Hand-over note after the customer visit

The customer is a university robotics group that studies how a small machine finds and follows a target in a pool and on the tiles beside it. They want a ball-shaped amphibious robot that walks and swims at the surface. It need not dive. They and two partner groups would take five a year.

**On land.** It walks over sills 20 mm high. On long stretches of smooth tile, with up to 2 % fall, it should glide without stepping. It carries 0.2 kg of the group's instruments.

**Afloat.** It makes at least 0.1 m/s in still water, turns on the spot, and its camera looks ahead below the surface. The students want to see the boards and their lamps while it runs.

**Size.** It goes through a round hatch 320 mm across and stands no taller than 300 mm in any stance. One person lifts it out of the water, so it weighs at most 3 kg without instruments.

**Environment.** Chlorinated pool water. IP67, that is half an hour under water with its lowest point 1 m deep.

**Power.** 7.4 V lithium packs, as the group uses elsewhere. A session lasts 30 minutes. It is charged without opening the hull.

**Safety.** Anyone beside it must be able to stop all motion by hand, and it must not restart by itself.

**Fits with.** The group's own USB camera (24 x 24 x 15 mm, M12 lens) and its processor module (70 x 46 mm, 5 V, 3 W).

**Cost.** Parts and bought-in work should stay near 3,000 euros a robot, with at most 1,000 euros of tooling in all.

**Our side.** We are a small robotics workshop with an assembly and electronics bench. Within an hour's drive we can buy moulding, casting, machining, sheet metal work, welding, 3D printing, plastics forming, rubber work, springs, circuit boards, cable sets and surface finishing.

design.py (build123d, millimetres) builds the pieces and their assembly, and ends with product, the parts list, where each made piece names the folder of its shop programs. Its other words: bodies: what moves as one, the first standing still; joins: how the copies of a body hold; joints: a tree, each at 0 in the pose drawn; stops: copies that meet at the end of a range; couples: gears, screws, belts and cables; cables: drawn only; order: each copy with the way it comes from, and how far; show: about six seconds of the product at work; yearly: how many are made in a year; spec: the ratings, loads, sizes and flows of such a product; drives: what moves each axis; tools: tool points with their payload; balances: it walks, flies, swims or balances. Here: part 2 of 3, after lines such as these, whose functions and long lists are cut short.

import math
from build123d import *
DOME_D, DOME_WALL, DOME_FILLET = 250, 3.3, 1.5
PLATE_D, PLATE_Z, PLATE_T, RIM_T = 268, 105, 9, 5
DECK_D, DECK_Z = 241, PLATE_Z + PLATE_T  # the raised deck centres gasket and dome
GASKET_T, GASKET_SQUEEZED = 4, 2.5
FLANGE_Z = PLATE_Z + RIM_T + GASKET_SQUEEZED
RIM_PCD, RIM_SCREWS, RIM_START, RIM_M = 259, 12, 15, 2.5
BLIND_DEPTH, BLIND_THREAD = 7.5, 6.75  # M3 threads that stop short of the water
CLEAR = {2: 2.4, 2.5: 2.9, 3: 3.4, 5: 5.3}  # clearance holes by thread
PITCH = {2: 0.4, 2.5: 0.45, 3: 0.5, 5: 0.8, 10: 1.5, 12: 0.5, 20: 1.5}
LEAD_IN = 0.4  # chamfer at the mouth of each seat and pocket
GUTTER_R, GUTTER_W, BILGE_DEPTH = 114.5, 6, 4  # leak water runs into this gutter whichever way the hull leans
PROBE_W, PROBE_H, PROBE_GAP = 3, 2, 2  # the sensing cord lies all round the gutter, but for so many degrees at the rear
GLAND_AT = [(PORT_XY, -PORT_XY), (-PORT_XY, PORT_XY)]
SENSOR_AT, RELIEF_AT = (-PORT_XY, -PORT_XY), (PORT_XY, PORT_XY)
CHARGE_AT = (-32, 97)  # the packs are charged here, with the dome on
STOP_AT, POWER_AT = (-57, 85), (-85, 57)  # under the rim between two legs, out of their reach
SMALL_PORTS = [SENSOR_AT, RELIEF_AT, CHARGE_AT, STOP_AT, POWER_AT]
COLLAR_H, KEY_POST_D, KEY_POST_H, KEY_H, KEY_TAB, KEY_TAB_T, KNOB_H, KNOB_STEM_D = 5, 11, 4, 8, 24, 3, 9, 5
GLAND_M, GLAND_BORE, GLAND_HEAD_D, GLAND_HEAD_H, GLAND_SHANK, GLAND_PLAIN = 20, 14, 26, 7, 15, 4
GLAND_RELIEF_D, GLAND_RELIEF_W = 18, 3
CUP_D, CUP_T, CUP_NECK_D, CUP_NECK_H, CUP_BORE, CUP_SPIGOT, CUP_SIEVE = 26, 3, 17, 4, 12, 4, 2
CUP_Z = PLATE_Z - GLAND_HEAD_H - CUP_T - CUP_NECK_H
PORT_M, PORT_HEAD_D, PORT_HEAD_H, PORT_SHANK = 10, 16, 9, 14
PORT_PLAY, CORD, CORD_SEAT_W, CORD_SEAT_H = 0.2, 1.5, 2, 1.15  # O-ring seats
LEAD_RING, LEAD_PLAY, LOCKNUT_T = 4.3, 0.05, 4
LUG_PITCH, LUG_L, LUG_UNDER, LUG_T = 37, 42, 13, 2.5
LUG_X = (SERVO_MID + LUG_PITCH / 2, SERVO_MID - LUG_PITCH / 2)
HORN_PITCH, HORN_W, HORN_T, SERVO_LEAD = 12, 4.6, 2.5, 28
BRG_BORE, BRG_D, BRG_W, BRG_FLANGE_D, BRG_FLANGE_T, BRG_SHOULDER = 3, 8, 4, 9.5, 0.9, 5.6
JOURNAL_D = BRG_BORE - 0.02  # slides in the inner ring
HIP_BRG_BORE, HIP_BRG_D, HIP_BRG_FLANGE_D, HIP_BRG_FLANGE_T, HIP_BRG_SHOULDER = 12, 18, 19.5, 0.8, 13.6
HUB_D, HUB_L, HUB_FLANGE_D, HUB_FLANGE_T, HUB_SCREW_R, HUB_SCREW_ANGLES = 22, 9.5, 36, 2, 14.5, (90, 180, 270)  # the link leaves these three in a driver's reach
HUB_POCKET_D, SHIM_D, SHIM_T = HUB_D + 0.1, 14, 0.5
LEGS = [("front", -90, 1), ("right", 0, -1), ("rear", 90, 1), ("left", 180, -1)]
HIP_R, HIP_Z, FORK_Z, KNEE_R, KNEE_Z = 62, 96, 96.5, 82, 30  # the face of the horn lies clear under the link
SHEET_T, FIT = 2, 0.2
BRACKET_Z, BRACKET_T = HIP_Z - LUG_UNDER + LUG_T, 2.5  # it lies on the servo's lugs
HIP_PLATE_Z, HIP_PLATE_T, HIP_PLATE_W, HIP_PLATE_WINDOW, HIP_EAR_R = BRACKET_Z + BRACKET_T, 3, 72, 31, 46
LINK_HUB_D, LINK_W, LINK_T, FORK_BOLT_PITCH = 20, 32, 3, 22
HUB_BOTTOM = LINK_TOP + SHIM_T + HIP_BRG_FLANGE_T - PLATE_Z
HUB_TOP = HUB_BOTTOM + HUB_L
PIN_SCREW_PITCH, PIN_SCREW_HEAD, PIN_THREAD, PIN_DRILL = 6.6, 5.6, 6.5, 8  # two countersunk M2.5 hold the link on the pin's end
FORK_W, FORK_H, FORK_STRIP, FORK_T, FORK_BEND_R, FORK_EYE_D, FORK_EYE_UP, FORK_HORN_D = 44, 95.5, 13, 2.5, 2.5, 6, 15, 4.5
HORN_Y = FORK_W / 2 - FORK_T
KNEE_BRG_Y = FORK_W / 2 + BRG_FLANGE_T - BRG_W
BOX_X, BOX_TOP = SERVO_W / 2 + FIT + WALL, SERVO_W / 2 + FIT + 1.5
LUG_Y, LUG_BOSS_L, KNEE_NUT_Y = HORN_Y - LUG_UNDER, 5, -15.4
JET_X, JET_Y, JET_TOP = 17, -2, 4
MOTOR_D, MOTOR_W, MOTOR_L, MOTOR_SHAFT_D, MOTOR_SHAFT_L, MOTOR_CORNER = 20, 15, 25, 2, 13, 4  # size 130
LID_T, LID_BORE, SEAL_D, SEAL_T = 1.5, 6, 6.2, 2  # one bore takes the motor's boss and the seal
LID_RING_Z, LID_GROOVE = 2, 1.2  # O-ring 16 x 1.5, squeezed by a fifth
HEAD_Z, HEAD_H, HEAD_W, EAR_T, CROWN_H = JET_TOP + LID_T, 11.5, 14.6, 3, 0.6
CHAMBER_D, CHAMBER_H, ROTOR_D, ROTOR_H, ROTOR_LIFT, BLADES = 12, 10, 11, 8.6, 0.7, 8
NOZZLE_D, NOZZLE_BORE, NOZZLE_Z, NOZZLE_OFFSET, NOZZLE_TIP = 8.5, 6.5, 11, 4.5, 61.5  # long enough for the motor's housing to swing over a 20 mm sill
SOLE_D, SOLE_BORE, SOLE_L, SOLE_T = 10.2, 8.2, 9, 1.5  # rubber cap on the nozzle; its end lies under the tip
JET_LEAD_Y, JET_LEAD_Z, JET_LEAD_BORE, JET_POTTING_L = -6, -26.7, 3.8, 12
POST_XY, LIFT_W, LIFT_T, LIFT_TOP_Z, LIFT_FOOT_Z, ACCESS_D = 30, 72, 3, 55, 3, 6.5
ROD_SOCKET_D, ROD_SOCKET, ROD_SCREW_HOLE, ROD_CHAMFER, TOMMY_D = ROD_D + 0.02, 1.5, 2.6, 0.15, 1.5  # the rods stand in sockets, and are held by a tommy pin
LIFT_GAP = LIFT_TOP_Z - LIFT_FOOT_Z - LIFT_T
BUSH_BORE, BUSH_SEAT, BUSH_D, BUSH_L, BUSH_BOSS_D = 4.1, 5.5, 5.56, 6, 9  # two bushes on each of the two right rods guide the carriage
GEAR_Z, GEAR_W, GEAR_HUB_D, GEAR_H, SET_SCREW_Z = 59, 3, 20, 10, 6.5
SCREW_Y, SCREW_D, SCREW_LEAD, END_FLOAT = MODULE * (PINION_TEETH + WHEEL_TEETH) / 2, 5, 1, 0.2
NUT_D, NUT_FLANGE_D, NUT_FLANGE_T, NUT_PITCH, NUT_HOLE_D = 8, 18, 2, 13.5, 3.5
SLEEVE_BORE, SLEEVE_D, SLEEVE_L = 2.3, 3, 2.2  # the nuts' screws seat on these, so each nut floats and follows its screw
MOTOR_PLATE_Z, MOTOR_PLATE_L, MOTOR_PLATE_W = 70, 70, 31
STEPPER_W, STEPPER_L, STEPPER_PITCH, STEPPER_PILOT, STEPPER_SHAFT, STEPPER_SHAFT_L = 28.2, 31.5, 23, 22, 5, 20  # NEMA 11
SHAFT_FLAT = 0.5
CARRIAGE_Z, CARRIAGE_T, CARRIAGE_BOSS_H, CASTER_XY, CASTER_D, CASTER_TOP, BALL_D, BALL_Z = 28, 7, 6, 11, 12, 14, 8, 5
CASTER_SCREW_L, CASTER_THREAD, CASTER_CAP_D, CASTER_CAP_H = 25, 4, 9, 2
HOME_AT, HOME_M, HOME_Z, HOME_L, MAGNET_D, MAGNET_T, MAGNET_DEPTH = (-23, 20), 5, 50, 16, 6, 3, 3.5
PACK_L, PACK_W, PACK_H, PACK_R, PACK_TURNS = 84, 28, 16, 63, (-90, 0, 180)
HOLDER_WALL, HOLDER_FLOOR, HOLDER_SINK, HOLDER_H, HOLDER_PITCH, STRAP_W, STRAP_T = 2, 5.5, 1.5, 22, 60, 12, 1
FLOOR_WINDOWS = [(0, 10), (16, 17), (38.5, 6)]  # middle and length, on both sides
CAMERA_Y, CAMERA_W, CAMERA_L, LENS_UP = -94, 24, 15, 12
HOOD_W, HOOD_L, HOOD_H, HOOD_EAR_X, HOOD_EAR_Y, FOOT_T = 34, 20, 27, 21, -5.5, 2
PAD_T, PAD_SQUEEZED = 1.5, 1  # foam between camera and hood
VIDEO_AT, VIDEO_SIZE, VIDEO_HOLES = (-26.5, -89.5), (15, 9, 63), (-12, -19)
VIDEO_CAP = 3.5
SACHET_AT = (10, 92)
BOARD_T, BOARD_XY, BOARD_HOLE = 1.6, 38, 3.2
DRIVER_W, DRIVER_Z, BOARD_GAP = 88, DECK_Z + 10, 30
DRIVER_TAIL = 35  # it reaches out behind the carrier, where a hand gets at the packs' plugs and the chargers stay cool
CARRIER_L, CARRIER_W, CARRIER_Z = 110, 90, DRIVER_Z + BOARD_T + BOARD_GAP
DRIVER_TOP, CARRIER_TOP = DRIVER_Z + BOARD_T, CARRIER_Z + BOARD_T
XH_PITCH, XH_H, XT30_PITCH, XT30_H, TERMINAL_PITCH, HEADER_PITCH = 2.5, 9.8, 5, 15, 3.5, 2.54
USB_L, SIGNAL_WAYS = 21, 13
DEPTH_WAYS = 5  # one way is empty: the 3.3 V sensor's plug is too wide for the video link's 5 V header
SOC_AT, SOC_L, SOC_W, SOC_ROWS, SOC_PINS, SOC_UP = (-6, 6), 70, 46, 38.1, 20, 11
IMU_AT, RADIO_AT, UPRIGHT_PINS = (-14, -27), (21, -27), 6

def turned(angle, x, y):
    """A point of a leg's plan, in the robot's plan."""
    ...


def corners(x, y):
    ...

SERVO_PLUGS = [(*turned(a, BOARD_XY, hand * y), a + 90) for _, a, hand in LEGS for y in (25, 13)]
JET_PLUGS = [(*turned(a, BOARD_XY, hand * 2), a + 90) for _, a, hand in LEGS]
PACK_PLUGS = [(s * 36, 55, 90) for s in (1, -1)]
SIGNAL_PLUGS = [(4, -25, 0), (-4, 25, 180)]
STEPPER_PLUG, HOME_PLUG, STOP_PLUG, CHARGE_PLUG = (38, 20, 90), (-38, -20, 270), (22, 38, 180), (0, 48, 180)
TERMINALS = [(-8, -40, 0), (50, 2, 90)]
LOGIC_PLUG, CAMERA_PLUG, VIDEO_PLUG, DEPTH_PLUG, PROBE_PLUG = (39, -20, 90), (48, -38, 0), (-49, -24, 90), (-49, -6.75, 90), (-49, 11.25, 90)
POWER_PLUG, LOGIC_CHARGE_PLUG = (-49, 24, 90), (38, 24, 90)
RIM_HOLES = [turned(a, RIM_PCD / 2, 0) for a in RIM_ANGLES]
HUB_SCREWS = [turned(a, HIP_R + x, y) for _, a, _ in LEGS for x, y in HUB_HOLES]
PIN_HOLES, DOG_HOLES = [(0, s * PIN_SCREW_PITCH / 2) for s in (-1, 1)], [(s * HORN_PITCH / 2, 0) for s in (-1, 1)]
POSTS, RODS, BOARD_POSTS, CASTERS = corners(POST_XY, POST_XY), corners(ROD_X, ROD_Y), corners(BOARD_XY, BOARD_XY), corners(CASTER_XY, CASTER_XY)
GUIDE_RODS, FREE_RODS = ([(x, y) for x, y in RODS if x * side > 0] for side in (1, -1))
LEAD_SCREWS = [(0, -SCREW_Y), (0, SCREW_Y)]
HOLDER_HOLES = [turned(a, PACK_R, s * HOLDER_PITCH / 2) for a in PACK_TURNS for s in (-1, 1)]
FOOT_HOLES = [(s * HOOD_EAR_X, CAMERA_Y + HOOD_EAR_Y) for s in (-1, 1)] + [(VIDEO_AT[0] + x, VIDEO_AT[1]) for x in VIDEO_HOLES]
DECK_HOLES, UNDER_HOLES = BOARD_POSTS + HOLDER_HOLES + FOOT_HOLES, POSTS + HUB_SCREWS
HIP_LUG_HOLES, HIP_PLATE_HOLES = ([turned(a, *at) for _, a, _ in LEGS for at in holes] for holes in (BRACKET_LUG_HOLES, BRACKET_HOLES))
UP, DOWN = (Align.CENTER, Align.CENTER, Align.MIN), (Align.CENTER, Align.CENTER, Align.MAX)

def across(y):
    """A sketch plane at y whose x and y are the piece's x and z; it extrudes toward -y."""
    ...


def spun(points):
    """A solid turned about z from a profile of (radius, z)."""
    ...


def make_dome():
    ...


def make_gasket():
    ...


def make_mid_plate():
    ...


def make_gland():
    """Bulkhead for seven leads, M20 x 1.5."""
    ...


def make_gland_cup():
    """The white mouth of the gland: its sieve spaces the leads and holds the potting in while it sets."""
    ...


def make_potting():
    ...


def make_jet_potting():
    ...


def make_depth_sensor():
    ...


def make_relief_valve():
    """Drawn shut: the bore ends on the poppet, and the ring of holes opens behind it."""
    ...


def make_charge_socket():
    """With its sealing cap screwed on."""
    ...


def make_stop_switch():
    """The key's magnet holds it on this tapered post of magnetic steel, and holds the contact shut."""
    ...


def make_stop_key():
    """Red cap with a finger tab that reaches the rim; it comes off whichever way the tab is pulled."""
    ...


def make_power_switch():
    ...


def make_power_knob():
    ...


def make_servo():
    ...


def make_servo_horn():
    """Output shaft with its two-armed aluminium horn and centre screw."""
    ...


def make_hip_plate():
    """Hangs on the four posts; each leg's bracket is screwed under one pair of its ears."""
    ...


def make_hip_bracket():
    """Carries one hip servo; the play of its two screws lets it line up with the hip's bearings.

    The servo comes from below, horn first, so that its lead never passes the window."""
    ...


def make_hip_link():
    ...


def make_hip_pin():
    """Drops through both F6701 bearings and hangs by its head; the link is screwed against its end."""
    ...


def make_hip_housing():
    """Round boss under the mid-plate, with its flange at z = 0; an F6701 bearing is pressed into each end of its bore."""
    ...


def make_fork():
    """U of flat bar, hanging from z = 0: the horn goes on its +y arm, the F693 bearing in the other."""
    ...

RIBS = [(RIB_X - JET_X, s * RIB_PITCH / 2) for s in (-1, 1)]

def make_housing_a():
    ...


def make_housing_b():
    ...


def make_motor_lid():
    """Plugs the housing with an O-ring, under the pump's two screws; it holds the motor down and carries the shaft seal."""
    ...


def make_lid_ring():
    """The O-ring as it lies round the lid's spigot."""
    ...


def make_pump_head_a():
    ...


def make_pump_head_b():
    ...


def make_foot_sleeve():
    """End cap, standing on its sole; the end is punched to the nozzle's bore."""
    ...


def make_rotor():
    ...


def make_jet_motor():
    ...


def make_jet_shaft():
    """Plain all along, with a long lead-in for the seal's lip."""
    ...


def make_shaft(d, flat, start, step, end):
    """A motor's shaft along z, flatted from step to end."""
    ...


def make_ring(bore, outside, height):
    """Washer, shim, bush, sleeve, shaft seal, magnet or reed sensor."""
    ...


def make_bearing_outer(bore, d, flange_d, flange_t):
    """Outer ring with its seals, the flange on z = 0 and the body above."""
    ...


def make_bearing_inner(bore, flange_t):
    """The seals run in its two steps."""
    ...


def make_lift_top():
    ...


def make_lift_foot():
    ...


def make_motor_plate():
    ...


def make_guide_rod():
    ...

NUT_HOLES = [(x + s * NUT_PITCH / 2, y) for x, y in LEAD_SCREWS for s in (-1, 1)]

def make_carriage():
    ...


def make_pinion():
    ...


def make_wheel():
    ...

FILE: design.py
def make_lead_screw():
    """Tr5 x 1, standing on its lower shoulder, with journals for F693 bearings and a flat for the wheel."""
    start = LIFT_FOOT_Z + LIFT_T + BRG_FLANGE_T
    with BuildPart() as screw:
        Cylinder(SCREW_D / 2, LIFT_GAP - 2 * BRG_FLANGE_T - END_FLOAT, align=UP)
        add(make_shaft(JOURNAL_D, SHAFT_FLAT, -BRG_W, GEAR_Z + GEAR_W - start, GEAR_Z + GEAR_H - start))
    return screw.part


def make_lead_nut():
    with BuildPart() as nut:
        with BuildSketch():
            Circle(NUT_FLANGE_D / 2)
            with GridLocations(NUT_PITCH, 0, 2, 1):
                Circle(NUT_HOLE_D / 2, mode=Mode.SUBTRACT)
        extrude(amount=NUT_FLANGE_T)
        Cylinder(NUT_D / 2, CARRIAGE_T - 1.5, align=DOWN)
        Hole(SCREW_D / 2 + 0.03)
    return nut.part


def make_stepper():
    with BuildPart() as motor:
        Box(STEPPER_W, STEPPER_W, STEPPER_L, align=UP)
        chamfer(motor.edges().filter_by(Axis.Z), 1.5)
        Cylinder(STEPPER_PILOT / 2, 2, align=DOWN)
        with GridLocations(STEPPER_PITCH, STEPPER_PITCH, 2, 2):
            Cylinder(1.25, 4, align=UP, mode=Mode.SUBTRACT)
        with Locations((0, 0, STEPPER_L - 2)):
            Cylinder(STEPPER_SHAFT / 2 + 0.02, 2 * STEPPER_L, align=DOWN, mode=Mode.SUBTRACT)
    return motor.part


def make_caster():
    """Body of a ball transfer unit, about the ball's centre, with an M3 thread on top."""
    with BuildPart() as body:
        with Locations((0, 0, CASTER_TOP - BALL_Z)):
            Cylinder(CASTER_D / 2, CASTER_TOP - LIFT_FOOT_Z, align=DOWN)
            chamfer(body.edges().filter_by(GeomType.CIRCLE), 0.5)
            Cylinder(1.5, CASTER_THREAD + 0.7, align=DOWN, mode=Mode.SUBTRACT)
        Sphere(BALL_D / 2 + 0.03, mode=Mode.SUBTRACT)
    return body.part


def make_ball():
    with BuildPart() as ball:
        Sphere(BALL_D / 2)
    return ball.part


# ---------------------------------------------------------------- on the deck

def make_pack_holder():
    """Open crate for one pack, long along y; the strap passes under its floor."""
    inner = (PACK_W + 2 * FIT, PACK_L + 2 * FIT)
    with BuildPart() as holder:
        with BuildSketch():
            RectangleRounded(inner[0] + 2 * HOLDER_WALL, inner[1] + 2 * HOLDER_WALL, 2)
        extrude(amount=HOLDER_H)
        with Locations((0, 0, HOLDER_FLOOR)):
            Box(*inner, HOLDER_H, align=UP, mode=Mode.SUBTRACT)
        chamfer(holder.faces().sort_by(Axis.Z)[-1].inner_wires()[0].edges(), 0.5)
        with BuildSketch(Plane.YZ):  # side windows
            with Locations((-23, 11.5), (23, 11.5)):
                RectangleRounded(22, 11, 1)
        extrude(amount=PACK_W, both=True, mode=Mode.SUBTRACT)
        with BuildSketch(Plane.XZ):  # end notches, for the fingers
            with Locations((0, HOLDER_H)):
                RectangleRounded(14, 2 * (HOLDER_H - HOLDER_FLOOR - 2), 1)
        extrude(amount=PACK_L, both=True, mode=Mode.SUBTRACT)
        with BuildSketch():  # floor windows
            for y, length in FLOOR_WINDOWS:
                with Locations((0, y), (0, -y)):
                    RectangleRounded(PACK_W - 3, length, 2)
        extrude(amount=HOLDER_FLOOR, mode=Mode.SUBTRACT)
        Box(2 * PACK_W, STRAP_W + 1, STRAP_T + FIT, align=UP, mode=Mode.SUBTRACT)
        with Locations((0, 0, HOLDER_FLOOR + PACK_H)):
            Box(2 * PACK_W, STRAP_W + 1, HOLDER_H, align=UP, mode=Mode.SUBTRACT)
        with Locations(*[(0, s * HOLDER_PITCH / 2, HOLDER_FLOOR - HOLDER_SINK) for s in (-1, 1)]):  # the heads lie well under the pack
            CounterSinkHole(CLEAR[3] / 2, 3.36, HOLDER_FLOOR, counter_sink_angle=90)
            Cylinder(3.5, HOLDER_SINK, align=UP, mode=Mode.SUBTRACT)
    return holder.part


def make_pack():
    with BuildPart() as pack:
        Box(PACK_W, PACK_L, PACK_H, align=UP)
        fillet(pack.edges().filter_by(Axis.Y), 2)
    return pack.part


def make_strap():
    width, height = PACK_W + 2 * (FIT + HOLDER_WALL), HOLDER_FLOOR + PACK_H - STRAP_T - FIT
    with BuildPart() as strap:
        with BuildSketch(Plane.XZ):
            with Locations((0, STRAP_T + FIT + height / 2)):
                RectangleRounded(width + 2 * STRAP_T, height + 2 * STRAP_T, STRAP_T)
                Rectangle(width, height, mode=Mode.SUBTRACT)
        extrude(amount=STRAP_W / 2, both=True)
    return strap.part


def make_camera_hood():
    """Comes down over the camera and presses it on the deck through a foam pad."""
    with BuildPart() as hood:
        Box(HOOD_W, HOOD_L, HOOD_H, align=UP)
        chamfer(hood.edges().filter_by(Axis.Z) + hood.edges().group_by(Axis.Z)[-1], 0.6)
        with BuildSketch():
            with Locations((0, HOOD_EAR_Y)):
                SlotCenterToCenter(2 * HOOD_EAR_X, 7.5)
                with GridLocations(2 * HOOD_EAR_X, 0, 2, 1):
                    Circle(CLEAR[3] / 2, mode=Mode.SUBTRACT)
        extrude(amount=FOOT_T)
        Box(CAMERA_W + 2 * FIT, CAMERA_L + 2 * FIT, CAMERA_W + PAD_SQUEEZED, align=UP, mode=Mode.SUBTRACT)
        chamfer(hood.faces().sort_by(Axis.Z)[0].inner_wires().sort_by(SortBy.LENGTH)[-1].edges(), LEAD_IN)
        with BuildSketch(Plane.XZ):  # for the M12 lens
            with Locations((0, LENS_UP)):
                Circle(6.3)
        extrude(amount=HOOD_L, mode=Mode.SUBTRACT)
        with BuildSketch(Plane.YZ):  # for the USB lead's plug
            with Locations((3, 16)):
                RectangleRounded(8, 12, 2)
        extrude(amount=HOOD_W, mode=Mode.SUBTRACT)
    return hood.part


def make_camera():
    with BuildPart() as camera:
        Box(CAMERA_W, CAMERA_L, CAMERA_W, align=UP)
        chamfer(camera.edges().filter_by(Axis.Y), 1)
        with BuildSketch(across(0)):  # M12 x 0.5 lens mount
            with Locations((0, LENS_UP)):
                Circle(6)
        extrude(amount=CAMERA_L, mode=Mode.SUBTRACT)
    return camera.part


def make_lens():
    return spun([(0, 0), (6, 0), (6, 11.5), (5.5, 12), (4.5, 12), (3, 10.5), (0, 11)])


def make_video_link():
    with BuildPart() as link:
        Box(*VIDEO_SIZE, align=UP)
        fillet(link.edges().filter_by(Axis.Z), 1.5)
        with BuildSketch(Plane.XY.offset(VIDEO_SIZE[2] - VIDEO_CAP)):  # the aerial's cap is a step narrower
            Rectangle(*VIDEO_SIZE[:2])
            RectangleRounded(VIDEO_SIZE[0] - 2, VIDEO_SIZE[1] - 1, 1, mode=Mode.SUBTRACT)
        extrude(amount=VIDEO_CAP, mode=Mode.SUBTRACT)
        with BuildSketch():
            with Locations((VIDEO_HOLES[0], 0)):
                SlotCenterToCenter(2 * (VIDEO_HOLES[0] - VIDEO_HOLES[1]), 7)
            with Locations(*[(x, 0) for x in VIDEO_HOLES]):
                Circle(CLEAR[3] / 2, mode=Mode.SUBTRACT)
        extrude(amount=FOOT_T)
    return link.part


def make_leak_probe():
    """Two sensing wires in a flat, wicking cord."""
    with BuildPart() as cord:
        with BuildSketch(Plane.XZ):
            with Locations((GUTTER_R, PROBE_H / 2)):
                RectangleRounded(PROBE_W, PROBE_H, 0.5)
        revolve(axis=Axis.Z, revolution_arc=360 - PROBE_GAP)
    return cord.part


def make_pad(length, width, height, r):
    """Desiccant sachet or foam pad."""
    with BuildPart() as pad:
        Box(length, width, height, align=UP)
        fillet(pad.edges().group_by(Axis.Z)[-1], r)
    return pad.part


def make_board(length, width, pack_plugs, tail=0):
    with BuildPart() as board:
        with BuildSketch():
            with Locations((0, tail / 2)):
                RectangleRounded(length, width + tail, 3)
            with Locations(*BOARD_POSTS):
                Circle(BOARD_HOLE / 2, mode=Mode.SUBTRACT)
            with Locations(*[(x, y + s * XT30_PITCH / 2) for x, y, _ in pack_plugs for s in (-1, 1)]):
                Circle(0.9, mode=Mode.SUBTRACT)
        extrude(amount=BOARD_T)
    return board.part


def make_driver_board():
    return make_board(DRIVER_W, DRIVER_W, PACK_PLUGS, DRIVER_TAIL)


def make_carrier_board():
    return make_board(CARRIER_L, CARRIER_W, [LOGIC_PLUG])


def make_xh_plug(ways):
    """Keyed JST XH header with the lead's plug in it."""
    length = XH_PITCH * ways + 2.4
    with BuildPart() as plug:
        Box(length, 5.75, 7, align=UP)
        Box(length - 1.6, 4.1, XH_H, align=UP)
        with Locations((0, 2.875, 3)):
            with GridLocations(XH_PITCH * (ways - 1), 0, 2, 1):
                Box(1, 1.2, 4, align=UP, mode=Mode.SUBTRACT)
    return plug.part


def make_pack_plug():
    """Mated XT30 pair."""
    with BuildPart() as plug:
        Box(10.2, 5.2, XT30_H, align=UP)
        chamfer(plug.edges().filter_by(Axis.Z).group_by(Axis.X)[0], 1.5)
    return plug.part


def make_usb_plug():
    """Mini USB socket with the camera's plug in it; the lead leaves toward -y."""
    with BuildPart() as plug:
        with Locations((0, 2)):
            Box(7.7, 9.3, 4, align=(Align.CENTER, Align.MAX, Align.MIN))
        with Locations((0, -8.5, 2)):
            Box(10, USB_L - 8.5, 6.5, align=(Align.CENTER, Align.MAX, Align.CENTER))
            Box(6.8, 4, 3)
    return plug.part


def make_terminal_block():
    """A row of screw terminals; the wires enter from -y."""
    with BuildPart() as block:
        Box(SIGNAL_WAYS * TERMINAL_PITCH, 7.6, 9, align=UP)
        chamfer(block.edges().filter_by(Axis.X).group_by(Axis.Z)[-1], 1.2)
        with Locations((0, 0, 9)):
            with GridLocations(TERMINAL_PITCH, 0, SIGNAL_WAYS, 1):
                Cylinder(1.3, 1.5, align=DOWN, mode=Mode.SUBTRACT)
        with Locations((0, -3.8, 3.5)):
            with GridLocations(TERMINAL_PITCH, 0, SIGNAL_WAYS, 1):
                Box(2.4, 4, 2.8, mode=Mode.SUBTRACT)
    return block.part


def make_soc_module():
    with BuildPart() as module:
        with GridLocations(0, SOC_ROWS, 1, 2):
            Box(SOC_PINS * HEADER_PITCH, HEADER_PITCH, SOC_UP, align=UP)
        with BuildSketch(Plane.XY.offset(SOC_UP)):
            RectangleRounded(SOC_L, SOC_W, 2)
        extrude(amount=BOARD_T)
        with Locations((0, 0, SOC_UP + BOARD_T)):
            Box(17, 17, 1.4, align=UP)  # Zynq
            with Locations((-22, 7), (-22, -7), (22, 0)):  # memory and flash
                Box(13, 9, 1.2, align=UP)
    return module.part


def make_heat_sink():
    with BuildPart() as sink:
        Box(20, 20, 1, align=UP)
        with GridLocations(3.15, 0, 7, 1):
            Box(1, 20, 4, align=UP)
    return sink.part


def make_upright_module(width, tab_x):
    """A small board that stands in its six-pin socket, with a shield can and a tab above."""
    with BuildPart() as module:
        Box(UPRIGHT_PINS * HEADER_PITCH, HEADER_PITCH, 9, align=UP)
        with Locations((0, 0, 8.5)):
            Box(width, BOARD_T, 17.5, align=UP)
        with Locations((0, -2, 11)):
            Box(width - 6, 3, 10, align=UP)
        with Locations((tab_x, -1, 22)):
            Box(9, 6, 9, align=UP)
        chamfer(module.edges().group_by(Axis.Z)[-1].filter_by(Axis.Y), 2.5)
        with Locations((width / 2 - 4, 0, 23.5)):  # mounting hole
            Cylinder(1.5, 2 * BOARD_T, rotation=(90, 0, 0), mode=Mode.SUBTRACT)
    return module.part


# ---------------------------------------------------------------- standard parts

def make_pan_screw(d, length):
    """ISO 7045, and the 2.2 tapping screw."""
    head, high = {2: (4, 1.6), 2.2: (4.2, 1.8), 2.5: (5, 2.1), 3: (5.6, 2.4)}[d]
    with BuildPart() as screw:
        Cylinder(head / 2, high, align=UP)
        fillet(screw.edges().sort_by(Axis.Z)[-1], high / 2)
        Cylinder(d / 2, length, align=DOWN)
        with Locations((0, 0, high)):
            for turn in (0, 90):
                Box(head / 2, d / 5, high / 2, align=DOWN, rotation=(0, 0, turn), mode=Mode.SUBTRACT)
    return screw.part


def make_socket_screw(profile, key):
    """A screw from its (radius, z) profile, with a hexagon socket in its top."""
    with BuildPart() as screw:
        add(spun(profile))
        with BuildSketch(Plane.XY.offset(max(z for _, z in profile))):
            RegularPolygon(key / 2, 6, major_radius=False)
        extrude(amount=-1.1, mode=Mode.SUBTRACT)
    return screw.part


def make_cap_screw(length, d=3):
    head, key = {2: (3.8, 1.5), 3: (5.5, 2.5)}[d]
    return make_socket_screw([(0, -length), (d / 2, -length), (d / 2, 0), (head / 2, 0), (head / 2, 0.9 * d), (head / 2 - 0.08 * d, d), (0, d)], key)


def make_button_screw(length):
    return make_socket_screw([(0, -length), (1.5, -length), (1.5, 0), (2.85, 0), (2.85, 0.25), (2.6, 0.66), (2, 1.25), (1.3, 1.65), (0, 1.65)], 2)


def make_countersunk_screw(length, d=3):
    head, key = {2.5: (PIN_SCREW_HEAD, 1.5), 3: (6.72, 2)}[d]
    return make_socket_screw([(0, -length), (d / 2, -length), (d / 2, (d - head) / 2), (head / 2, 0), (0, 0)], key)


def make_set_screw(length):
    return make_socket_screw([(0, -length), (1.15, -length), (1.5, 0.35 - length), (1.5, 0), (0, 0)], 1.5)


def make_nut(d, flats, height):
    with BuildPart() as nut:
        with BuildSketch():
            RegularPolygon(flats / 2, 6, major_radius=False)
            Circle(d / 2, mode=Mode.SUBTRACT)
        extrude(amount=height)
    return nut.part


def make_lock_nut(d, flats, height, overall):
    """ISO 10511."""
    with BuildPart() as nut:
        add(make_nut(d, flats, height))
        add(make_ring(d, flats - 0.3, overall))
    return nut.part


def make_hex_bolt(length):
    """ISO 4017, M3."""
    with BuildPart() as bolt:
        with BuildSketch():
            RegularPolygon(2.75, 6, major_radius=False)
        extrude(amount=2)
        Cylinder(1.5, length, align=DOWN)
    return bolt.part


STUD = 6


def make_standoff(d, flats, length):
    """Male-female hexagon standoff: the stud points to -z, the tapped end is on top."""
    with BuildPart() as standoff:
        with BuildSketch():
            RegularPolygon(flats / 2, 6, major_radius=False)
        extrude(amount=length)
        Cylinder(d / 2, STUD, align=DOWN)
        with Locations((0, 0, length)):
            Cylinder(d / 2, 7, align=DOWN, mode=Mode.SUBTRACT)
    return standoff.part


def make_o_ring(bore):
    with BuildPart() as ring:
        Torus((bore + CORD) / 2, CORD / 2)
    return ring.part


# ---------------------------------------------------------------- places

FLIP = Rot(180, 0, 0)
LEG_AT = [Rot(0, 0, a) for _, a, _ in LEGS]
HANDS = [hand for _, _, hand in LEGS]
HIP_AT = [leg * Pos(HIP_R, 0, HIP_Z) for leg in LEG_AT]
LINK_AT, HUB_AT = ([leg * Pos(HIP_R, 0, z) for leg in LEG_AT] for z in (FORK_Z, PLATE_Z))
HIP_BEARING_AT = [hub * at for at in (Pos(0, 0, HUB_BOTTOM), Pos(0, 0, HUB_TOP) * FLIP) for hub in HUB_AT]
KNEE_AT = [leg * Pos(KNEE_R, 0, KNEE_Z) for leg in LEG_AT]
HORN_AT = [knee * Location(Plane((0, hand * HORN_Y, 0), x_dir=(0, 0, 1), z_dir=(0, hand, 0))) for knee, hand in zip(KNEE_AT, HANDS)]  # z toward the horn's arm, x up
JET_AT = [knee * Pos(JET_X, hand * JET_Y, 0) for knee, hand in zip(KNEE_AT, HANDS)]
BOLT_AT = [leg * Pos(KNEE_R, s * FORK_BOLT_PITCH / 2, FORK_Z) for leg in LEG_AT for s in (-1, 1)]
PACK_AT = [Rot(0, 0, a) * Pos(PACK_R, 0, DECK_Z) for a in PACK_TURNS]
BEARING_AT = ([horn * Pos(0, 0, -HORN_Y - FORK_W / 2) for horn in HORN_AT]
              + [Pos(x, y, LIFT_FOOT_Z + LIFT_T) * FLIP for x, y in LEAD_SCREWS] + [Pos(x, y, LIFT_TOP_Z) for x, y in LEAD_SCREWS])
STEPPER_Z = MOTOR_PLATE_Z + SHEET_T
SET_SCREW_L, LUG_WASHER_T = 8, 0.3
STOP_SEAT = Pos(*STOP_AT, PLATE_Z) * Rot(0, 0, math.degrees(math.atan2(STOP_AT[1], STOP_AT[0])))  # the key's tab points outward
GLAND_SEATS = [Pos(*at) * Rot(0, 0, 180 * k) for k, at in enumerate(GLAND_AT)]


def on_board(z, spots):
    return [Pos(x, y, z) * Rot(0, 0, turn) for x, y, turn in spots]


def at_height(z, spots):
    return [Pos(x, y, z) for x, y in spots]


if __name__ == "__main__":
    servo, horn, bracket, fork, link, pin = make_servo(), make_servo_horn(), make_hip_bracket(), make_fork(), make_hip_link(), make_hip_pin()
    housing_a, housing_b, head_a, head_b = make_housing_a(), make_housing_b(), make_pump_head_a(), make_pump_head_b()
    lid, rotor, jet_motor, seal = make_motor_lid(), make_rotor(), make_jet_motor(), make_ring(MOTOR_SHAFT_D, SEAL_D, SEAL_T)
    jet_shaft, lid_ring, sole = make_jet_shaft(), make_lid_ring(), make_foot_sleeve()
    outer, inner = make_bearing_outer(BRG_BORE, BRG_D, BRG_FLANGE_D, BRG_FLANGE_T), make_bearing_inner(BRG_BORE, BRG_FLANGE_T)
    hip_outer, hip_inner = make_bearing_outer(HIP_BRG_BORE, HIP_BRG_D, HIP_BRG_FLANGE_D, HIP_BRG_FLANGE_T), make_bearing_inner(HIP_BRG_BORE, HIP_BRG_FLANGE_T)
    hip_housing, shim, nut_sleeve = make_hip_housing(), make_ring(HIP_BRG_BORE, SHIM_D, SHIM_T), make_ring(SLEEVE_BORE, SLEEVE_D, SLEEVE_L)
    rod, bush, wheel, lead_screw, lead_nut = make_guide_rod(), make_ring(BUSH_BORE, BUSH_D, BUSH_L), make_wheel(), make_lead_screw(), make_lead_nut()
    caster, ball, gland, cup, potting, jet_potting = make_caster(), make_ball(), make_gland(), make_gland_cup(), make_potting(), make_jet_potting()
    holder, pack, strap = make_pack_holder(), make_pack(), make_strap()
    plug2, plug3, plug4, plug13, xt30, terminals = make_xh_plug(2), make_xh_plug(3), make_xh_plug(4), make_xh_plug(SIGNAL_WAYS), make_pack_plug(), make_terminal_block()
    washer, nut, gland_nut, port_nut = make_ring(3.2, 7, 0.5), make_nut(3, 5.5, 2.4), make_nut(GLAND_M, 24, LOCKNUT_T), make_nut(PORT_M, 14, LOCKNUT_T)
    rim_washer, lug_washer, rim_nut = make_ring(2.7, 6, 0.5), make_ring(2.2, 5, LUG_WASHER_T), make_lock_nut(RIM_M, 5, 2, 2.75)
    fork_nut, lug_nut, home_nut = make_lock_nut(3, 5.5, 2.4, 4), make_nut(2, 4, 1.6), make_nut(HOME_M, 8, 2.7)
    gland_ring, port_ring = make_o_ring(GLAND_M), make_o_ring(PORT_M)
    rim_screw, deck_screw, m2x5, rod_screw = make_pan_screw(RIM_M, 16), make_pan_screw(3, 8), make_pan_screw(2, 5), make_pan_screw(2.5, 6)
    dog, pin_screw, housing_screw = make_cap_screw(3, 2), make_countersunk_screw(8, 2.5), make_button_screw(8)
    long_tapper, short_tapper, fork_bolt, knee_screw = make_pan_screw(2.2, 9.5), make_pan_screw(2.2, 6.5), make_hex_bolt(12), make_button_screw(10)
    lug_bolt, motor_screw, board_screw, bracket_screw = make_pan_screw(2, 10), make_pan_screw(2.5, 5), make_pan_screw(3, 6), make_cap_screw(6)
    lift_screw, caster_screw, holder_screw, set_screw = make_cap_screw(8), make_cap_screw(CASTER_SCREW_L), make_countersunk_screw(10), make_set_screw(SET_SCREW_L)
    hip_post, lift_post = make_standoff(3, 5.5, PLATE_Z - HIP_PLATE_Z - HIP_PLATE_T), make_standoff(3, 5.5, HIP_PLATE_Z - LIFT_TOP_Z - LIFT_T)
    motor_post = make_standoff(2.5, 4.5, MOTOR_PLATE_Z - LIFT_TOP_Z - LIFT_T)
    low_post, high_post = make_standoff(3, 5.5, DRIVER_Z - DECK_Z), make_standoff(3, 5.5, BOARD_GAP)
    outward = lambda d: Pos(d / 2 - SHAFT_FLAT + SET_SCREW_L, 0, GEAR_Z + SET_SCREW_Z) * Rot(0, 90, 0)
    assembly = Compound(children=[
        Pos(0, 0, PLATE_Z) * make_mid_plate(),  # Mid-plate-1

        Pos(0, 0, PLATE_Z + RIM_T - (GASKET_T - GASKET_SQUEEZED) / 2) * make_gasket(),  # Gasket-1
        Pos(0, 0, FLANGE_Z) * make_dome(),  # Dome-1
        *[at * rim_screw for at in at_height(FLANGE_Z + DOME_WALL + 0.5, RIM_HOLES)],  # Rim screw
        *[at * rim_washer for z in (FLANGE_Z + DOME_WALL, PLATE_Z - 0.5) for at in at_height(z, RIM_HOLES)],  # Rim washer
        *[at * FLIP * rim_nut for at in at_height(PLATE_Z - 0.5, RIM_HOLES)],  # Rim nut
        *[at * Pos(0, 0, PLATE_Z) * gland for at in GLAND_SEATS],  # Gland
        *[at * gland_ring for at in at_height(PLATE_Z + CORD_SEAT_H / 2, GLAND_AT)],  # Gland O-ring
        *[at * gland_nut for at in at_height(DECK_Z, GLAND_AT)],  # Gland nut
        *[at * Pos(0, 0, CUP_Z) * cup for at in GLAND_SEATS],  # Gland cup
        *[at * Pos(0, 0, PLATE_Z - GLAND_HEAD_H + CUP_SPIGOT) * potting for at in GLAND_SEATS],  # Potting
        Pos(*SENSOR_AT, PLATE_Z) * make_depth_sensor(),  # Depth sensor-1
        Pos(*RELIEF_AT, PLATE_Z) * make_relief_valve(),  # Relief valve-1
        STOP_SEAT * make_stop_switch(),  # Stop switch-1
        STOP_SEAT * Pos(0, 0, -COLLAR_H) * make_stop_key(),  # Stop key-1
        Pos(*POWER_AT, PLATE_Z) * make_power_switch(),  # Power switch-1
        Pos(*POWER_AT, PLATE_Z - COLLAR_H) * make_power_knob(),  # Power knob-1
        Pos(*CHARGE_AT, PLATE_Z) * make_charge_socket(),  # Charge socket-1
        *[at * port_ring for at in at_height(PLATE_Z + CORD_SEAT_H / 2, SMALL_PORTS)],  # Port O-ring
        *[at * port_nut for at in at_height(DECK_Z, SMALL_PORTS)],  # Port nut
        *[at * hip_housing for at in HUB_AT],  # Hip housing
        *[at * FLIP * housing_screw for at in at_height(PLATE_Z - HUB_FLANGE_T, HUB_SCREWS)],  # Hip housing screw
        *[at * hip_outer for at in HIP_BEARING_AT],  # Hip bearing outer ring
        *[at * hip_inner for at in HIP_BEARING_AT],  # Hip bearing inner ring
        *[at * outer for at in BEARING_AT],  # Bearing outer ring
        *[at * inner for at in BEARING_AT],  # Bearing inner ring
        *[at * FLIP * hip_post for at in at_height(PLATE_Z, POSTS)],  # Hip post
        Pos(0, 0, HIP_PLATE_Z) * make_hip_plate(),  # Hip plate-1
        *[leg * Pos(0, 0, BRACKET_Z) * bracket for leg in LEG_AT],  # Hip bracket
        *[at * FLIP * bracket_screw for at in at_height(BRACKET_Z, HIP_PLATE_HOLES)],  # Bracket screw
        *[at * servo for at in HIP_AT + HORN_AT],  # Servo
        *[at * horn for at in HIP_AT + HORN_AT],  # Servo horn
        *[at * FLIP * m2x5 for at in at_height(HIP_Z - LUG_UNDER, HIP_LUG_HOLES)],  # Hip lug screw
        *[at * link for at in LINK_AT],  # Hip link
        *[at * Pos(0, 0, LINK_T) * pin for at in LINK_AT],  # Hip pin
        *[at * Pos(0, 0, LINK_T) * shim for at in LINK_AT],  # Hip shim
        *[at * Pos(x, y) * FLIP * pin_screw for at in LINK_AT for x, y in PIN_HOLES],  # Hip pin screw
        *[at * Pos(x, y) * dog for at in HIP_AT for x, y in DOG_HOLES],  # Hip horn screw
        *[leg * Pos(KNEE_R, 0, FORK_Z) * Rot(0, 0, 90 - 90 * hand) * fork for leg, hand in zip(LEG_AT, HANDS)],  # Fork
        *[at * Pos(0, 0, LINK_T) * fork_bolt for at in BOLT_AT],  # Fork bolt
        *[at * Pos(0, 0, -FORK_T) * FLIP * washer for at in BOLT_AT],  # Fork washer
        *[at * Pos(0, 0, -FORK_T - 0.5) * FLIP * fork_nut for at in BOLT_AT],  # Fork nut
        *[at * Pos(s * HORN_PITCH / 2, 0, FORK_T) * m2x5 for at in HORN_AT for s in (-1, 1)],  # Knee horn screw
        *[at * Pos(0, 0, -HORN_Y - KNEE_BRG_Y - BRG_W) * FLIP * knee_screw for at in HORN_AT],  # Knee screw
        *[at * Pos(0, 0, KNEE_NUT_Y - HORN_Y) * Rot(0, 0, 90) * nut for at in HORN_AT],  # Knee nut
        *[at * Pos(LUG_X[1], 0, LUG_T - LUG_UNDER) * long_tapper for at in HORN_AT],  # Knee lug screw
        *[at * Pos(LUG_X[0], 0, LUG_T - LUG_UNDER) * lug_bolt for at in HORN_AT],  # Knee lug bolt
        *[at * Pos(LUG_X[0], 0, -LUG_UNDER - LUG_BOSS_L) * FLIP * lug_washer for at in HORN_AT],  # Knee lug washer
        *[at * Pos(LUG_X[0], 0, -LUG_UNDER - LUG_BOSS_L - LUG_WASHER_T) * FLIP * lug_nut for at in HORN_AT],  # Knee lug nut
        *[at * housing_a for at in KNEE_AT[0::2]],  # Housing A
        *[at * housing_b for at in KNEE_AT[1::2]],  # Housing B
        *[at * jet_motor for at in JET_AT],  # Jet motor
        *[at * jet_shaft for at in JET_AT],  # Jet shaft
        *[at * Pos(-BOX_X, hand * JET_LEAD_Y, JET_LEAD_Z) * jet_potting for at, hand in zip(KNEE_AT, HANDS)],  # Jet potting
        *[at * lid for at in JET_AT],  # Motor lid
        *[at * Pos(0, 0, LID_RING_Z) * lid_ring for at in JET_AT],  # Lid O-ring
        *[at * Pos(0, 0, HEAD_Z - SEAL_T) * seal for at in JET_AT],  # Shaft seal
        *[at * Pos(0, 0, HEAD_Z + ROTOR_LIFT) * rotor for at in JET_AT],  # Rotor
        *[at * Pos(0, 0, HEAD_Z) * head_a for at in JET_AT[0::2]],  # Pump head A
        *[at * Pos(0, 0, HEAD_Z) * head_b for at in JET_AT[1::2]],  # Pump head B
        *[at * Pos(x, y, HEAD_Z + EAR_T) * long_tapper for at in JET_AT for x, y in RIBS],  # Pump screw
        *[at * Pos(NOZZLE_TIP + SOLE_T, hand * (JET_Y - NOZZLE_OFFSET), NOZZLE_Z) * Rot(0, -90, 0) * sole for at, hand in zip(KNEE_AT, HANDS)],  # Foot sleeve
        *[at * FLIP * lift_post for at in at_height(HIP_PLATE_Z, POSTS)],  # Lift post
        Pos(0, 0, LIFT_TOP_Z) * make_lift_top(),  # Lift top-1
        Pos(0, 0, LIFT_FOOT_Z) * make_lift_foot(),  # Lift foot-1
        *[at * FLIP * lift_screw for at in at_height(LIFT_TOP_Z, POSTS)],  # Lift screw
        *[at * rod for at in at_height(LIFT_FOOT_Z + LIFT_T - ROD_SOCKET, RODS)],  # Guide rod
        *[at * FLIP * rod_screw for at in at_height(LIFT_FOOT_Z, RODS)],  # Rod screw
        *[at * motor_post for at in at_height(LIFT_TOP_Z + LIFT_T, RODS)],  # Motor post
        Pos(0, 0, MOTOR_PLATE_Z) * make_motor_plate(),  # Motor plate-1
        *[at * rod_screw for at in at_height(STEPPER_Z, RODS)],  # Motor plate screw
        Pos(0, 0, STEPPER_Z) * make_stepper(),  # Lift motor-1
        Pos(0, 0, STEPPER_Z) * make_shaft(STEPPER_SHAFT, SHAFT_FLAT, STEPPER_L - 2.1, -4, -STEPPER_SHAFT_L),  # Lift motor shaft-1
        *[at * FLIP * motor_screw for at in at_height(MOTOR_PLATE_Z, corners(STEPPER_PITCH / 2, STEPPER_PITCH / 2))],  # Lift motor screw
        Pos(0, 0, GEAR_Z) * make_pinion(),  # Pinion-1
        *[at * wheel for at in at_height(GEAR_Z, LEAD_SCREWS)],  # Wheel
        *[Pos(x, y) * outward(d) * set_screw for (x, y), d in zip([*LEAD_SCREWS, (0, 0)], (JOURNAL_D, JOURNAL_D, STEPPER_SHAFT))],  # Set screw
        *[at * lead_screw for at in at_height(LIFT_FOOT_Z + LIFT_T + BRG_FLANGE_T, LEAD_SCREWS)],  # Lead screw
        *[at * lead_nut for at in at_height(CARRIAGE_Z + CARRIAGE_T, LEAD_SCREWS)],  # Lead nut
        *[at * nut_sleeve for at in at_height(CARRIAGE_Z + CARRIAGE_T, NUT_HOLES)],  # Lead nut sleeve
        *[at * short_tapper for at in at_height(CARRIAGE_Z + CARRIAGE_T + SLEEVE_L, NUT_HOLES)],  # Lead nut screw
        Pos(0, 0, CARRIAGE_Z) * make_carriage(),  # Carriage-1
        *[at * bush for z in (0, CARRIAGE_T + CARRIAGE_BOSS_H - BUSH_L) for at in at_height(CARRIAGE_Z + z, GUIDE_RODS)],  # Guide bush
        *[at * caster for at in at_height(BALL_Z, CASTERS)],  # Caster
        *[at * ball for at in at_height(BALL_Z, CASTERS)],  # Caster ball
        *[at * caster_screw for at in at_height(CASTER_TOP - CASTER_THREAD + CASTER_SCREW_L, CASTERS)],  # Caster screw
        Pos(*HOME_AT, CARRIAGE_Z + CARRIAGE_T - MAGNET_DEPTH) * make_ring(0, MAGNET_D, MAGNET_T),  # Magnet-1
        STOP_SEAT * Pos(0, 0, -COLLAR_H - KEY_POST_H - MAGNET_T) * make_ring(0, MAGNET_D, MAGNET_T),  # Magnet-2
        Pos(*HOME_AT, HOME_Z) * make_ring(0, HOME_M, HOME_L),  # Home switch-1
        *[Pos(*HOME_AT, z) * home_nut for z in (LIFT_TOP_Z + LIFT_T, LIFT_TOP_Z - 2.7)],  # Home nut
        *[at * holder for at in PACK_AT],  # Pack holder
        *[at * holder_screw for at in at_height(DECK_Z + HOLDER_FLOOR - HOLDER_SINK, HOLDER_HOLES)],  # Holder screw
        *[at * Pos(0, 0, HOLDER_FLOOR) * pack for at in PACK_AT],  # Battery pack
        *[at * strap for at in PACK_AT],  # Strap
        Pos(0, CAMERA_Y, DECK_Z) * make_camera(),  # Camera-1
        Pos(0, CAMERA_Y, DECK_Z + CAMERA_W - (PAD_T - PAD_SQUEEZED) / 2) * make_pad(20, 12, PAD_T, 0.2),  # Camera pad-1
        Pos(0, CAMERA_Y, DECK_Z) * make_camera_hood(),  # Camera hood-1
        Pos(0, CAMERA_Y - 1.5, DECK_Z + LENS_UP) * Rot(90, 0, 0) * make_lens(),  # Lens-1
        Pos(*VIDEO_AT, DECK_Z) * make_video_link(),  # Video link-1
        *[at * deck_screw for at in at_height(DECK_Z + FOOT_T, FOOT_HOLES)],  # Deck screw
        Pos(0, 0, DECK_Z - BILGE_DEPTH) * Rot(0, 0, 90 + PROBE_GAP) * make_leak_probe(),  # Leak probe-1
        Pos(*SACHET_AT, DECK_Z) * make_pad(45, 28, 6, 4),  # Desiccant-1
        *[at * low_post for at in at_height(DECK_Z, BOARD_POSTS)],  # Driver post
        Pos(0, 0, DRIVER_Z) * make_driver_board(),  # Driver board-1
        *[at * high_post for at in at_height(DRIVER_TOP, BOARD_POSTS)],  # Carrier post
        Pos(0, 0, CARRIER_Z) * make_carrier_board(),  # Carrier board-1
        *[at * board_screw for at in at_height(CARRIER_TOP, BOARD_POSTS)],  # Board screw
        *[at * plug3 for at in on_board(DRIVER_TOP, [*SERVO_PLUGS, CHARGE_PLUG]) + on_board(CARRIER_TOP, [PROBE_PLUG])],  # Plug 3-way
        *[at * plug2 for at in on_board(DRIVER_TOP, [*JET_PLUGS, HOME_PLUG, STOP_PLUG]) + on_board(CARRIER_TOP, [POWER_PLUG, LOGIC_CHARGE_PLUG])],  # Plug 2-way
        *[at * plug4 for at in on_board(DRIVER_TOP, [STEPPER_PLUG]) + on_board(CARRIER_TOP, [VIDEO_PLUG])],  # Plug 4-way
        on_board(CARRIER_TOP, [DEPTH_PLUG])[0] * make_xh_plug(DEPTH_WAYS),  # Plug 5-way-1
        on_board(CARRIER_TOP, [CAMERA_PLUG])[0] * make_usb_plug(),  # USB plug-1
        *[at * plug13 for at in on_board(DRIVER_TOP, SIGNAL_PLUGS)],  # Plug 13-way
        *[at * xt30 for at in on_board(DRIVER_TOP, PACK_PLUGS) + on_board(CARRIER_TOP, [LOGIC_PLUG])],  # Pack plug
        *[at * terminals for at in on_board(CARRIER_TOP, TERMINALS)],  # Terminal block
        Pos(*SOC_AT, CARRIER_TOP) * make_soc_module(),  # Processor module-1
        Pos(*SOC_AT, CARRIER_TOP + SOC_UP + BOARD_T + 1.4) * make_heat_sink(),  # Heat sink-1
        Pos(*IMU_AT, CARRIER_TOP) * make_upright_module(23, -1),  # Inertial module-1
        Pos(*RADIO_AT, CARRIER_TOP) * make_upright_module(20, -2),  # Radio module-1
    ])


# ---------------------------------------------------------------- product

def copies(name, *numbers):
    """copies("Fork", 1, 3) are Fork-1 and Fork-3."""
    return [f"{name}-{n}" for n in numbers]


def first(name, count, start=1):
    return copies(name, *range(start, start + count))


def pair(name, k):
    """The two copies of a screw that belong to leg k."""
    return copies(name, 2 * k - 1, 2 * k)


def handed(name, k):
    return f"{name} {'A' if HANDS[k - 1] > 0 else 'B'}-{(k + 1) // 2}"


def bearing(*numbers):
    return copies("Bearing outer ring", *numbers) + copies("Bearing inner ring", *numbers)


def of_leg(k, x, y, z):
    """A point or direction of leg k, with y toward its horn's side."""
    _, angle, hand = LEGS[k - 1]
    return [*turned(angle, x, hand * y), z]


def thread(d, start, end, male=False):
    return {"male": male, "d": d, "pitch": PITCH[d], "from": list(start), "to": list(end)}


def made(folder, material, finish, *threads):
    return {"folder": folder, "material": material, "finish": finish, **({"threads": list(threads)} if threads else {})}


def unit(name, finish, material, grams, *threads):
    return {"bought": name, "finish": finish, "material": material, "grams": grams, **({"threads": list(threads)} if threads else {})}


def standoff(d, length, material, finish, grams):
    return unit(f"male-female hexagon standoff M{d} x {length:g}", finish, material, grams,
                thread(d, (0, 0, 0), (0, 0, -STUD), True), thread(d, (0, 0, length), (0, 0, length - 7)))


def stainless(name):
    return {"bought": name, "finish": "stainless steel", "material": "stainless steel 304"}


STEEL, CREAM, BLACK_ALU = "stainless steel 304", "#cfd0b8 plastic", "#1b1d1e paint"
SERVO_NAME = "waterproof high-voltage mini servo 31 x 15.2 x 31, IP67, coreless motor, steel gears, two ball bearings, potentiometer, for 2S packs, 7.4 V 1.2 A, 0.94 N m stall, 180 deg travel, with aluminium horn"
BEARING_NAME = "flanged ball bearing S-F693-2RS 3 x 8 x 4, stainless"
HIP_BEARING_NAME = "flanged ball bearing S-F6701-2RS 12 x 18 x 4, stainless, 425 N static"
JET_NAME = "DC motor size 130, 7.4 V 2 W, 9000 rpm, long chamfered shaft 2 x 13"  # runs only under water, which cools its resin box
STEPPER_NAME = "sealed stepper motor NEMA 11, IP68, 0.67 A 5.6 ohm a phase, 0.06 N m"
SCREW_NAME = "lead screw Tr5 x 1, stainless, ends machined, with brass flange nut"
CASTER_NAME = "ball transfer unit, stainless, 8 mm ball, M3 socket"
POTTING_NAME = "re-enterable polyurethane potting compound"  # it is dug out to change a lead
STOP_NAME = "kill switch in an M10 bulkhead, with magnetic pull-off key, open when the key is off, IP68, 30 V 0.5 A"
POWER_NAME = "rotary on-off switch in an M10 bulkhead, quarter turn with detents, IP68, 30 V 1 A"
PORT_THREAD = thread(PORT_M, (0, 0, 3), (0, 0, PORT_SHANK), True)

pieces = {
    "Mid-plate": made("mid_plate", "ABS", "#e4e6e3 plastic", *[thread(3, (x, y, 0), (x, y, BLIND_THREAD)) for x, y in UNDER_HOLES],
                      *[thread(3, (x, y, PLATE_T), (x, y, PLATE_T - BLIND_THREAD)) for x, y in DECK_HOLES]),
    "Gasket": made("gasket", "foam", "#ebe3ae rubber"),  # closed-cell silicone sponge, 0.1 MPa at this squeeze, laid in with silicone grease
    "Dome": made("dome", "acrylic", "clear"),
    "Gland": made("gland", "aluminium 6061-T6", "aluminium", thread(GLAND_M, (0, 0, GLAND_PLAIN + GLAND_RELIEF_W), (0, 0, GLAND_SHANK), True)),
    "Gland cup": made("gland_cup", "resin", "#e6e2cf plastic"),
    "Hip plate": made("hip_plate", "aluminium 5052-H32", BLACK_ALU),
    "Hip bracket": made("hip_bracket", "aluminium 5052-H32", BLACK_ALU),
    "Hip link": made("hip_link", "aluminium 6061-T6", BLACK_ALU),
    "Hip pin": made("hip_pin", "aluminium 6061-T6", "aluminium", *[thread(2.5, (x, y, 0), (x, y, PIN_THREAD)) for x, y in PIN_HOLES]),
    "Hip housing": made("hip_housing", "aluminium 6061-T6", "aluminium"),
    "Fork": made("fork", "aluminium 5052-H32", BLACK_ALU),
    "Housing A": made("housing_a", "resin", CREAM),
    "Housing B": made("housing_b", "resin", CREAM),
    "Motor lid": made("motor_lid", "resin", CREAM),
    "Pump head A": made("pump_head_a", "resin", "#5c656b plastic"),
    "Pump head B": made("pump_head_b", "resin", "#5c656b plastic"),
    "Rotor": made("rotor", "PA12", "#5c656b plastic"),
    "Lift top": made("lift_top", "aluminium 5052-H32", "aluminium"),
    "Lift foot": made("lift_foot", "aluminium 5052-H32", "aluminium"),
    "Motor plate": made("motor_plate", "aluminium 5052-H32", "aluminium"),
    "Guide rod": made("guide_rod", "stainless steel 303", "stainless steel"),
    "Carriage": made("carriage", "resin", "#aeb07c plastic"),
    "Pinion": made("pinion", "acetal (POM)", "black plastic"),
    "Wheel": made("wheel", "acetal (POM)", "black plastic"),
    "Pack holder": made("pack_holder", "resin", "#bfcac4 plastic"),
    "Camera hood": made("camera_hood", "resin", "#c9d0bb plastic"),
    "Driver board": made("driver_board", "FR4", "#14351f plastic"),
    "Carrier board": made("carrier_board", "FR4", "#14351f plastic"),
    "Servo": unit(SERVO_NAME, "#1c4f9c plastic", "PA6-GF30", 27),
    "Servo horn": unit(SERVO_NAME, "aluminium", "aluminium 6061-T6", 3, *[thread(2, (s * HORN_PITCH / 2, 0, 0), (s * HORN_PITCH / 2, 0, -HORN_T)) for s in (-1, 1)]),
    "Bearing outer ring": unit(BEARING_NAME, "stainless steel", "stainless steel 420", 0.7),
    "Bearing inner ring": unit(BEARING_NAME, "stainless steel", "stainless steel 420", 0.3),
    "Hip bearing outer ring": unit(HIP_BEARING_NAME, "stainless steel", "stainless steel 420", 2.2),
    "Hip bearing inner ring": unit(HIP_BEARING_NAME, "stainless steel", "stainless steel 420", 1.1),
    "Hip shim": unit("shim ring 12 x 14 x 0.5", "stainless steel", STEEL, 0.2),
    "Lead nut sleeve": unit("spacer sleeve 2.3 x 3 x 2.2", "brass", "brass C360", 0.05),
    "Guide bush": unit("polymer plain bush 4 x 5.5 x 6", "#3b3d3f plastic", "acetal (POM)", 0.1),
    "Foot sleeve": unit("rubber end cap 8 x 1, 9 long, with a 6.5 hole in its end", "black rubber", "rubber EPDM", 0.4),
    "Lid O-ring": unit("O-ring 16 x 1.5, NBR, greased", "black rubber", "rubber NBR", 0.1),
    "Jet motor": unit(JET_NAME, "zinc steel", "steel DC01", 17),
    "Jet shaft": unit(JET_NAME, "stainless steel", STEEL, 0.9),
    "Shaft seal": unit("rotary lip seal 2 x 6 x 2, NBR, greased", "black rubber", "rubber NBR", 0.1),
    "Lift motor": unit(STEPPER_NAME, "blackened steel", STEEL, 104, *[thread(2.5, (x, y, 0), (x, y, 4)) for x, y in corners(STEPPER_PITCH / 2, STEPPER_PITCH / 2)]),
    "Lift motor shaft": unit(STEPPER_NAME, "stainless steel", STEEL, 7.5),
    "Lead screw": unit(SCREW_NAME, "stainless steel", STEEL, 7),
    "Lead nut": unit(SCREW_NAME, "brass", "brass C360", 5),
    "Caster": unit(CASTER_NAME, "stainless steel", STEEL, 6, thread(3, (0, 0, CASTER_TOP - BALL_Z), (0, 0, CASTER_TOP - BALL_Z - CASTER_THREAD - 0.7))),
    "Caster ball": unit(CASTER_NAME, "stainless steel", "stainless steel 420", 2),
    "Magnet": {"bought": "MAGNET 6x3"},
    "Home switch": unit("potted reed sensor M5 x 16, IP68, 30 V 0.1 A", "stainless steel", STEEL, 2, thread(HOME_M, (0, 0, 0), (0, 0, HOME_L), True)),
    "Home nut": stainless("ISO4035 M5"),
    "Depth sensor": unit("pressure sensor in an M10 bulkhead, 2 bar, I2C, 3.3 V", "aluminium", "aluminium 6061-T6", 9, PORT_THREAD),
    "Relief valve": unit("pressure relief valve in an M10 bulkhead, 6 bore, opens outward at 0.15 bar, with a screw-out cartridge for the vacuum test", "aluminium", "aluminium 6061-T6", 8, PORT_THREAD),
    "Charge socket": unit("four-pole socket in an M10 bulkhead, with sealing cap, IP68, 4 A", "aluminium", "aluminium 6061-T6", 9, PORT_THREAD),
    "Port O-ring": {"bought": "ORING 10x1.5"},
    "Gland O-ring": {"bought": "ORING 20x1.5"},
    "Port nut": unit("bulkhead lock nut M10", "aluminium", "aluminium 6061-T6", 1, thread(PORT_M, (0, 0, 0), (0, 0, LOCKNUT_T))),
    "Gland nut": unit("gland lock nut M20 x 1.5", "nickel", "brass C360", 6, thread(GLAND_M, (0, 0, 0), (0, 0, LOCKNUT_T))),
    "Potting": unit(POTTING_NAME, "black plastic", "resin", 2.2),
    "Jet potting": unit(POTTING_NAME, "black plastic", "resin", 0.1),
    "Battery pack": unit("lithium-polymer pack 2S 7.4 V 1500 mAh 20C, with a balancing protection board that reads its own thermistor", "#1d2420 plastic", "PVC", 80),
    "Strap": unit("hook-and-loop strap 12 mm", "black fabric", "fabric", 1),
    "Camera": unit("industrial USB camera 24 x 24 x 15, M12 mount, 5 V 1 W", "#3c4a52 paint", "aluminium 6061-T6", 22, thread(12, (0, -CAMERA_L / 2, LENS_UP), (0, 0, LENS_UP))),
    "Camera pad": unit("self-adhesive foam pad 20 x 12 x 1.5", "black rubber", "foam", 0.1),
    "Lens": unit("lens M12 x 0.5, 3.6 mm", "black plastic", "aluminium 6061-T6", 4, thread(12, (0, 0, 0), (0, 0, 8), True)),  # a drop of lacquer keeps the focus
    "Video link": unit("wireless video link with foot, USB, 5 V 1.5 W", "#17191c plastic", "ABS", 16),
    "Stop switch": unit(STOP_NAME, "stainless steel", "stainless steel 420", 14, PORT_THREAD),
    "Stop key": unit(STOP_NAME, "#b8303a plastic", "ABS", 4),
    "Power switch": unit(POWER_NAME, "aluminium", "aluminium 6061-T6", 6, PORT_THREAD),
    "Power knob": unit(POWER_NAME, "black plastic", "acetal (POM)", 3),
    "Leak probe": unit("self-adhesive water-sensing cord 3 x 2, 715 long, 3.3 V", "#d8d8d2 plastic", "PVC", 4),
    "Desiccant": unit("self-adhesive silica gel sachet 5 g", "white paper", "card", 6),
    "Processor module": unit("Zynq-7020 system-on-module with its two sockets, 5 V 3 W", "#1d5596 plastic", "FR4", 26),
    "Heat sink": unit("self-adhesive heat sink 20 x 20 x 4", "#1d5596 paint", "aluminium 6063-T6", 2.5),
    "Inertial module": unit("nine-axis inertial module with socket, I2C, 3.3 V", "#232b33 plastic", "FR4", 5),
    "Radio module": unit("2.4 GHz serial radio module with socket, 3.3 V", "#232826 plastic", "FR4", 5),
    **{f"Plug {n}-way": unit(f"JST XH connector, {n} ways, header and plug, 3 A", "#d9d6c8 plastic", "PA6", round(0.2 * n, 1)) for n in (2, 3, 4, DEPTH_WAYS, SIGNAL_WAYS)},
    "USB plug": unit("mini USB socket and plug", "black plastic", "PVC", 2),
    "Pack plug": unit("XT30 connector pair, 15 A", "#b8303a plastic", "PA6", 2),
    "Terminal block": unit(f"screw terminal block, {SIGNAL_WAYS} ways, 3.5 mm", "#3d9a63 plastic", "PA6", 7),
    "Hip post": standoff(3, PLATE_Z - HIP_PLATE_Z - HIP_PLATE_T, STEEL, "stainless steel", 2.5),
    "Lift post": standoff(3, HIP_PLATE_Z - LIFT_TOP_Z - LIFT_T, STEEL, "stainless steel", 6.5),
    "Motor post": standoff(2.5, MOTOR_PLATE_Z - LIFT_TOP_Z - LIFT_T, STEEL, "stainless steel", 1.7),
    "Driver post": standoff(3, DRIVER_Z - DECK_Z, "brass C360", "brass", 2),
    "Carrier post": standoff(3, BOARD_GAP, "brass C360", "brass", 6.5),

    # Under the mid-plate every machine screw without a lock nut has a nylon locking patch; liquid thread lock would craze the plastics
    # The rim screws take 0.06 N m over their nuts' own drag, the rods' screws and posts 0.25 N m, and the knee screws, which bear on resin, 0.05 N m over their patch's
    **{name: stainless(size) for size, names in {
        "ISO7045 M2.5x16": ["Rim screw"], "ISO7089 M2.5": ["Rim washer"], "ISO10511 M2.5": ["Rim nut"], "ISO7089 M3": ["Fork washer"], "ISO10511 M3": ["Fork nut"],
        "ISO4032 M3": ["Knee nut"], "ISO4032 M2": ["Knee lug nut"], "ISO7089 M2": ["Knee lug washer"], "ISO7045 M2x5": ["Hip lug screw", "Knee horn screw"], "ISO4762 M2x3": ["Hip horn screw"],
        "ISO7045 M2x10": ["Knee lug bolt"], "ISO7045 M2.5x5": ["Lift motor screw"], "ISO7045 M2.5x6": ["Rod screw", "Motor plate screw"], "ISO7045 M3x6": ["Board screw"],
        "ISO7045 M3x8": ["Deck screw"], "ISO4017 M3x12": ["Fork bolt"], "ISO7380 M3x10": ["Knee screw"], "ISO4762 M3x6": ["Bracket screw"], "ISO4762 M3x8": ["Lift screw"],
        "ISO4762 M3x25": ["Caster screw"], "ISO10642 M3x10": ["Holder screw"], "ISO4026 M3x8": ["Set screw"], "ISO10642 M2.5x8": ["Hip pin screw"], "ISO7380 M3x8": ["Hip housing screw"],
        "TAPPING 2.2x9.5": ["Knee lug screw", "Pump screw"], "TAPPING 2.2x6.5": ["Lead nut screw"]}.items() for name in names},
}

bodies, joints, joins, drives, leg_steps = {"hull": ["Mid-plate-1"]}, [], [], [], []
Z, MINUS_Z = [0, 0, 1], [0, 0, -1]


def put(names, way=Z, travel=30):
    return {"put": [names] if isinstance(names, str) else names, "from": way, "travel": travel}
